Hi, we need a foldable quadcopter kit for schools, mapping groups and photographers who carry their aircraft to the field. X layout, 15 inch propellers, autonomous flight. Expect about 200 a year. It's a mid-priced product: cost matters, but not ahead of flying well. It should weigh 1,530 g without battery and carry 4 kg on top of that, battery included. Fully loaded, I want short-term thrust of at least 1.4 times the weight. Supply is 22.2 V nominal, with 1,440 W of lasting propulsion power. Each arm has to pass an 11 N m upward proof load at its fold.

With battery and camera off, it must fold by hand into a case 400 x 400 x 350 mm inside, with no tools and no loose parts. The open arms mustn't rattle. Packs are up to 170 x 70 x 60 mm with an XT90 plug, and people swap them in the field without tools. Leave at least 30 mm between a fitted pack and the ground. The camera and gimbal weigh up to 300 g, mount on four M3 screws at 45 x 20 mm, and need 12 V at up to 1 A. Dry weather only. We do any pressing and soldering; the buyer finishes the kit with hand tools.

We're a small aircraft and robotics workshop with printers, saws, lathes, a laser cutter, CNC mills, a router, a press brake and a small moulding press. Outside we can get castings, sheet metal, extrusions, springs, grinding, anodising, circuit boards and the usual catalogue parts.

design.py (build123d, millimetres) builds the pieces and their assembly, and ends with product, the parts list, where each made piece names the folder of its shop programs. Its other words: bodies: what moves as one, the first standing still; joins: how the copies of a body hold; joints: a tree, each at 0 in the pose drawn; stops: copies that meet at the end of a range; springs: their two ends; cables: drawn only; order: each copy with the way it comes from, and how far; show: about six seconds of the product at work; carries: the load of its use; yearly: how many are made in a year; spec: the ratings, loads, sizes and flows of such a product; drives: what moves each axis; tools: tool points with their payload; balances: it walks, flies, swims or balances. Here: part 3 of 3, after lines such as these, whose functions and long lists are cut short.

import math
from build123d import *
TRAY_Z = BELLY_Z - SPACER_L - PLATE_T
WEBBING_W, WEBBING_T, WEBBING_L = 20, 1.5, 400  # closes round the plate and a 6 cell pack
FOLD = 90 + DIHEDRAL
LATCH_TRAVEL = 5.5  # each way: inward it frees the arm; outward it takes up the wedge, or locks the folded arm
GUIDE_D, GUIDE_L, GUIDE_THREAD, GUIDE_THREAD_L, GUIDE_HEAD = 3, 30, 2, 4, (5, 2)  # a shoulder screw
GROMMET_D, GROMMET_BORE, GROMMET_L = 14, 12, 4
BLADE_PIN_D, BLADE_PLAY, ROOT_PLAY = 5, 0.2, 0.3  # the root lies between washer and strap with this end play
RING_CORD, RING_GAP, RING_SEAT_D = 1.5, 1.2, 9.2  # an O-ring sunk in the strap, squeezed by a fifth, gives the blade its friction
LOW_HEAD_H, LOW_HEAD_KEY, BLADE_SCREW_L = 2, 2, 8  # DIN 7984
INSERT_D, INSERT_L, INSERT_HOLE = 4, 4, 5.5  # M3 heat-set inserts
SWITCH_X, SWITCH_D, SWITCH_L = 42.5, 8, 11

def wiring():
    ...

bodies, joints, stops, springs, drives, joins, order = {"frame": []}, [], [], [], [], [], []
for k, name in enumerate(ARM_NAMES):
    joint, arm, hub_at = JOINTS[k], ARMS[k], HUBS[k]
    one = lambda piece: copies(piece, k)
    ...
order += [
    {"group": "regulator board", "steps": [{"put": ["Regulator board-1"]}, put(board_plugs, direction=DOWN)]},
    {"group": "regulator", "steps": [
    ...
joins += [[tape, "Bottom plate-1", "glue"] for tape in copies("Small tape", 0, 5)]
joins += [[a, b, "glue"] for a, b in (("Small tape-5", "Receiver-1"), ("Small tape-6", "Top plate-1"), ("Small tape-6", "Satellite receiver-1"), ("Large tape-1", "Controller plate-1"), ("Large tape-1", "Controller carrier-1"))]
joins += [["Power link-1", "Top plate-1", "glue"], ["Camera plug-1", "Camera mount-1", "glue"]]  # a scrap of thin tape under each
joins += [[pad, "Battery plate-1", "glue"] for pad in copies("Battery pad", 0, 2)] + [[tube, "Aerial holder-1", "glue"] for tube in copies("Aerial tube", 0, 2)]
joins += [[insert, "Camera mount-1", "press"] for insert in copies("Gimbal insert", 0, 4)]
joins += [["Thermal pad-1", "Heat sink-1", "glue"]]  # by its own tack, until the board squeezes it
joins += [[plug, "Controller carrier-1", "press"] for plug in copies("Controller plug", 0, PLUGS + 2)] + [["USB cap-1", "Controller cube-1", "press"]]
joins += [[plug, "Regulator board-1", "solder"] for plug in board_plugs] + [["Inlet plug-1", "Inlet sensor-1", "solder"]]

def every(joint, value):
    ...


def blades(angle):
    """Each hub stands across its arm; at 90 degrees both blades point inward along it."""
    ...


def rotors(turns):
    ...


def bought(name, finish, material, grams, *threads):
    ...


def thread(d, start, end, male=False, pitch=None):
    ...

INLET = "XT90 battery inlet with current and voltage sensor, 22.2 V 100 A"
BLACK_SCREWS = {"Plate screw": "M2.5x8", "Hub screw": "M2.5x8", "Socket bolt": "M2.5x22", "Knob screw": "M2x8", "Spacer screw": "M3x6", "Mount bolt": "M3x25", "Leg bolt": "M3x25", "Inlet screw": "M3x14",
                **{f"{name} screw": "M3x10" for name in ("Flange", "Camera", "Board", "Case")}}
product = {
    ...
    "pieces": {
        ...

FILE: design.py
        "Satellite receiver": bought("satellite receiver with compass, 5 V 0.5 W", "black plastic", "plastic", 15),
        "Aerial tube": bought("aerial tube 3 x 2 x 80", "black plastic", "PA6", 0.4),
        "Battery strap": bought(f"hook-and-loop strap {WEBBING_W} x {WEBBING_L} with buckle", "black fabric", "fabric", 6),
        "Gimbal insert": {"bought": f"INSERT M3x{INSERT_L}"},
        "Inlet sensor": bought(INLET, "black plastic", "plastic", 16),
        "Inlet plug": bought(INLET, "yellow plastic", "plastic", 8),
        "Regulator plug": bought("JST VH header with latching plug, 2 poles, 10 A", "white plastic", "plastic", 1.3),
        "Gimbal supply plug": bought("JST PH header with plug, 2 poles, 2 A", "white plastic", "plastic", 0.3),
        "Controller supply plug": bought("JST XA header with latching plug, 2 poles, 3 A", "white plastic", "plastic", 0.6),
        "Power link": bought("JST XA wire-to-wire latching plug pair, 2 poles, 3 A", "white plastic", "plastic", 0.8),
        "Camera plug": bought("socket for the camera's lead, 12 V 2 A", "light grey plastic", "plastic", 1),
        "Safety switch": bought("push button safety switch M8, 5 V 50 mA", "black plastic", "plastic", 2, thread(SWITCH_D, (0, 0, 0), (0, 0, 3 - SWITCH_L), True, 0.75)),
        "Switch nut": {"bought": "ISO4035 M8x0.75"},
        "Blade screw": bought(f"low head socket screw DIN 7984 M3 x {BLADE_SCREW_L}, with locking patch", "blackened steel", "steel", 0.7, thread(3, (0, 0, 0), (0, 0, -BLADE_SCREW_L), True)),
        "Blade washer": {"bought": "NYLON M5", "finish": "black plastic"},
        "Friction ring": {"bought": f"ORING {BLADE_PIN_D}x{RING_CORD}", "finish": "black rubber"},
        "Board spacer": bought("nylon spacer 3.2 x 6 x 2.5", "black plastic", "PA6", 0.1),
        "Grommet": bought(f"silicone sleeve {GROMMET_D} x {GROMMET_BORE} x {GROMMET_L}", "black rubber", "silicone", 0.2),
        "Spring guide": bought(f"shoulder screw {GUIDE_D} x {GUIDE_L}, M{GUIDE_THREAD} x {GUIDE_THREAD_L}", "blackened steel", "steel", 2, thread(GUIDE_THREAD, (0, 0, 0), (0, 0, -GUIDE_THREAD_L), True)),
        "Pivot screw": {"bought": "ISO7380 M3x6", "finish": "stainless steel"},
        "Tray screw": {"bought": "ISO7380 M3x6", "finish": "blackened steel"},
        "Motor screw": {"bought": "ISO4762 M3x6", "finish": "stainless steel"},
        "Regulator screw": {"bought": "TAPPING 2.2x6.5"},
        "Socket nut": {"bought": "ISO4032 M2.5", "finish": "stainless steel"},
        # Bolts through plastic have lock nuts. Plain nuts and screws in tapped metal take medium thread locker
        **{f"{name} nut": {"bought": "ISO10511 M3", "finish": "stainless steel"} for name in ("Camera", "Leg", "Flange", "Inlet", "Case")},
        **{f"{name} nut": {"bought": "ISO4032 M3", "finish": "stainless steel"} for name in ("Mount", "Board")},
        **{name: {"bought": f"ISO4762 {size}", "finish": "blackened steel"} for name, size in BLACK_SCREWS.items()},
    },
    "bodies": bodies,
    "joins": joins,
    "joints": joints,
    "stops": stops,
    "springs": springs,
    "drives": drives,
    "cables": wiring(),
    "order": order,
    "balances": True,
    "tools": [{"on": "Battery plate-1", "at": [0, 0, TRAY_Z], "payload_kg": 4}],
    "carries": [{"on": ["Battery plate-1"], "newtons": 40}],
    "show": [
        {"move": blades(90), "seconds": 0.7},
        {"move": every("latch", LATCH_TRAVEL), "seconds": 0.2},
        {"move": every("fold", FOLD), "seconds": 1},
        {"move": every("latch", -LATCH_TRAVEL), "seconds": 0.2},
        {"move": every("latch", LATCH_TRAVEL), "seconds": 0.2},
        {"move": every("fold", 0), "seconds": 1},
        {"move": every("latch", 0), "seconds": 0.2},
        {"move": blades(0), "seconds": 0.7},
        {"move": rotors(1), "seconds": 0.7},
        {"move": rotors(7), "seconds": 2, "steady": True},
    ],
    "spec": {"grams": 1530, "volts": 22.2, "watts": 1440, "loads": [{"joint": "front left fold", "newton_metres": 11}]},
}
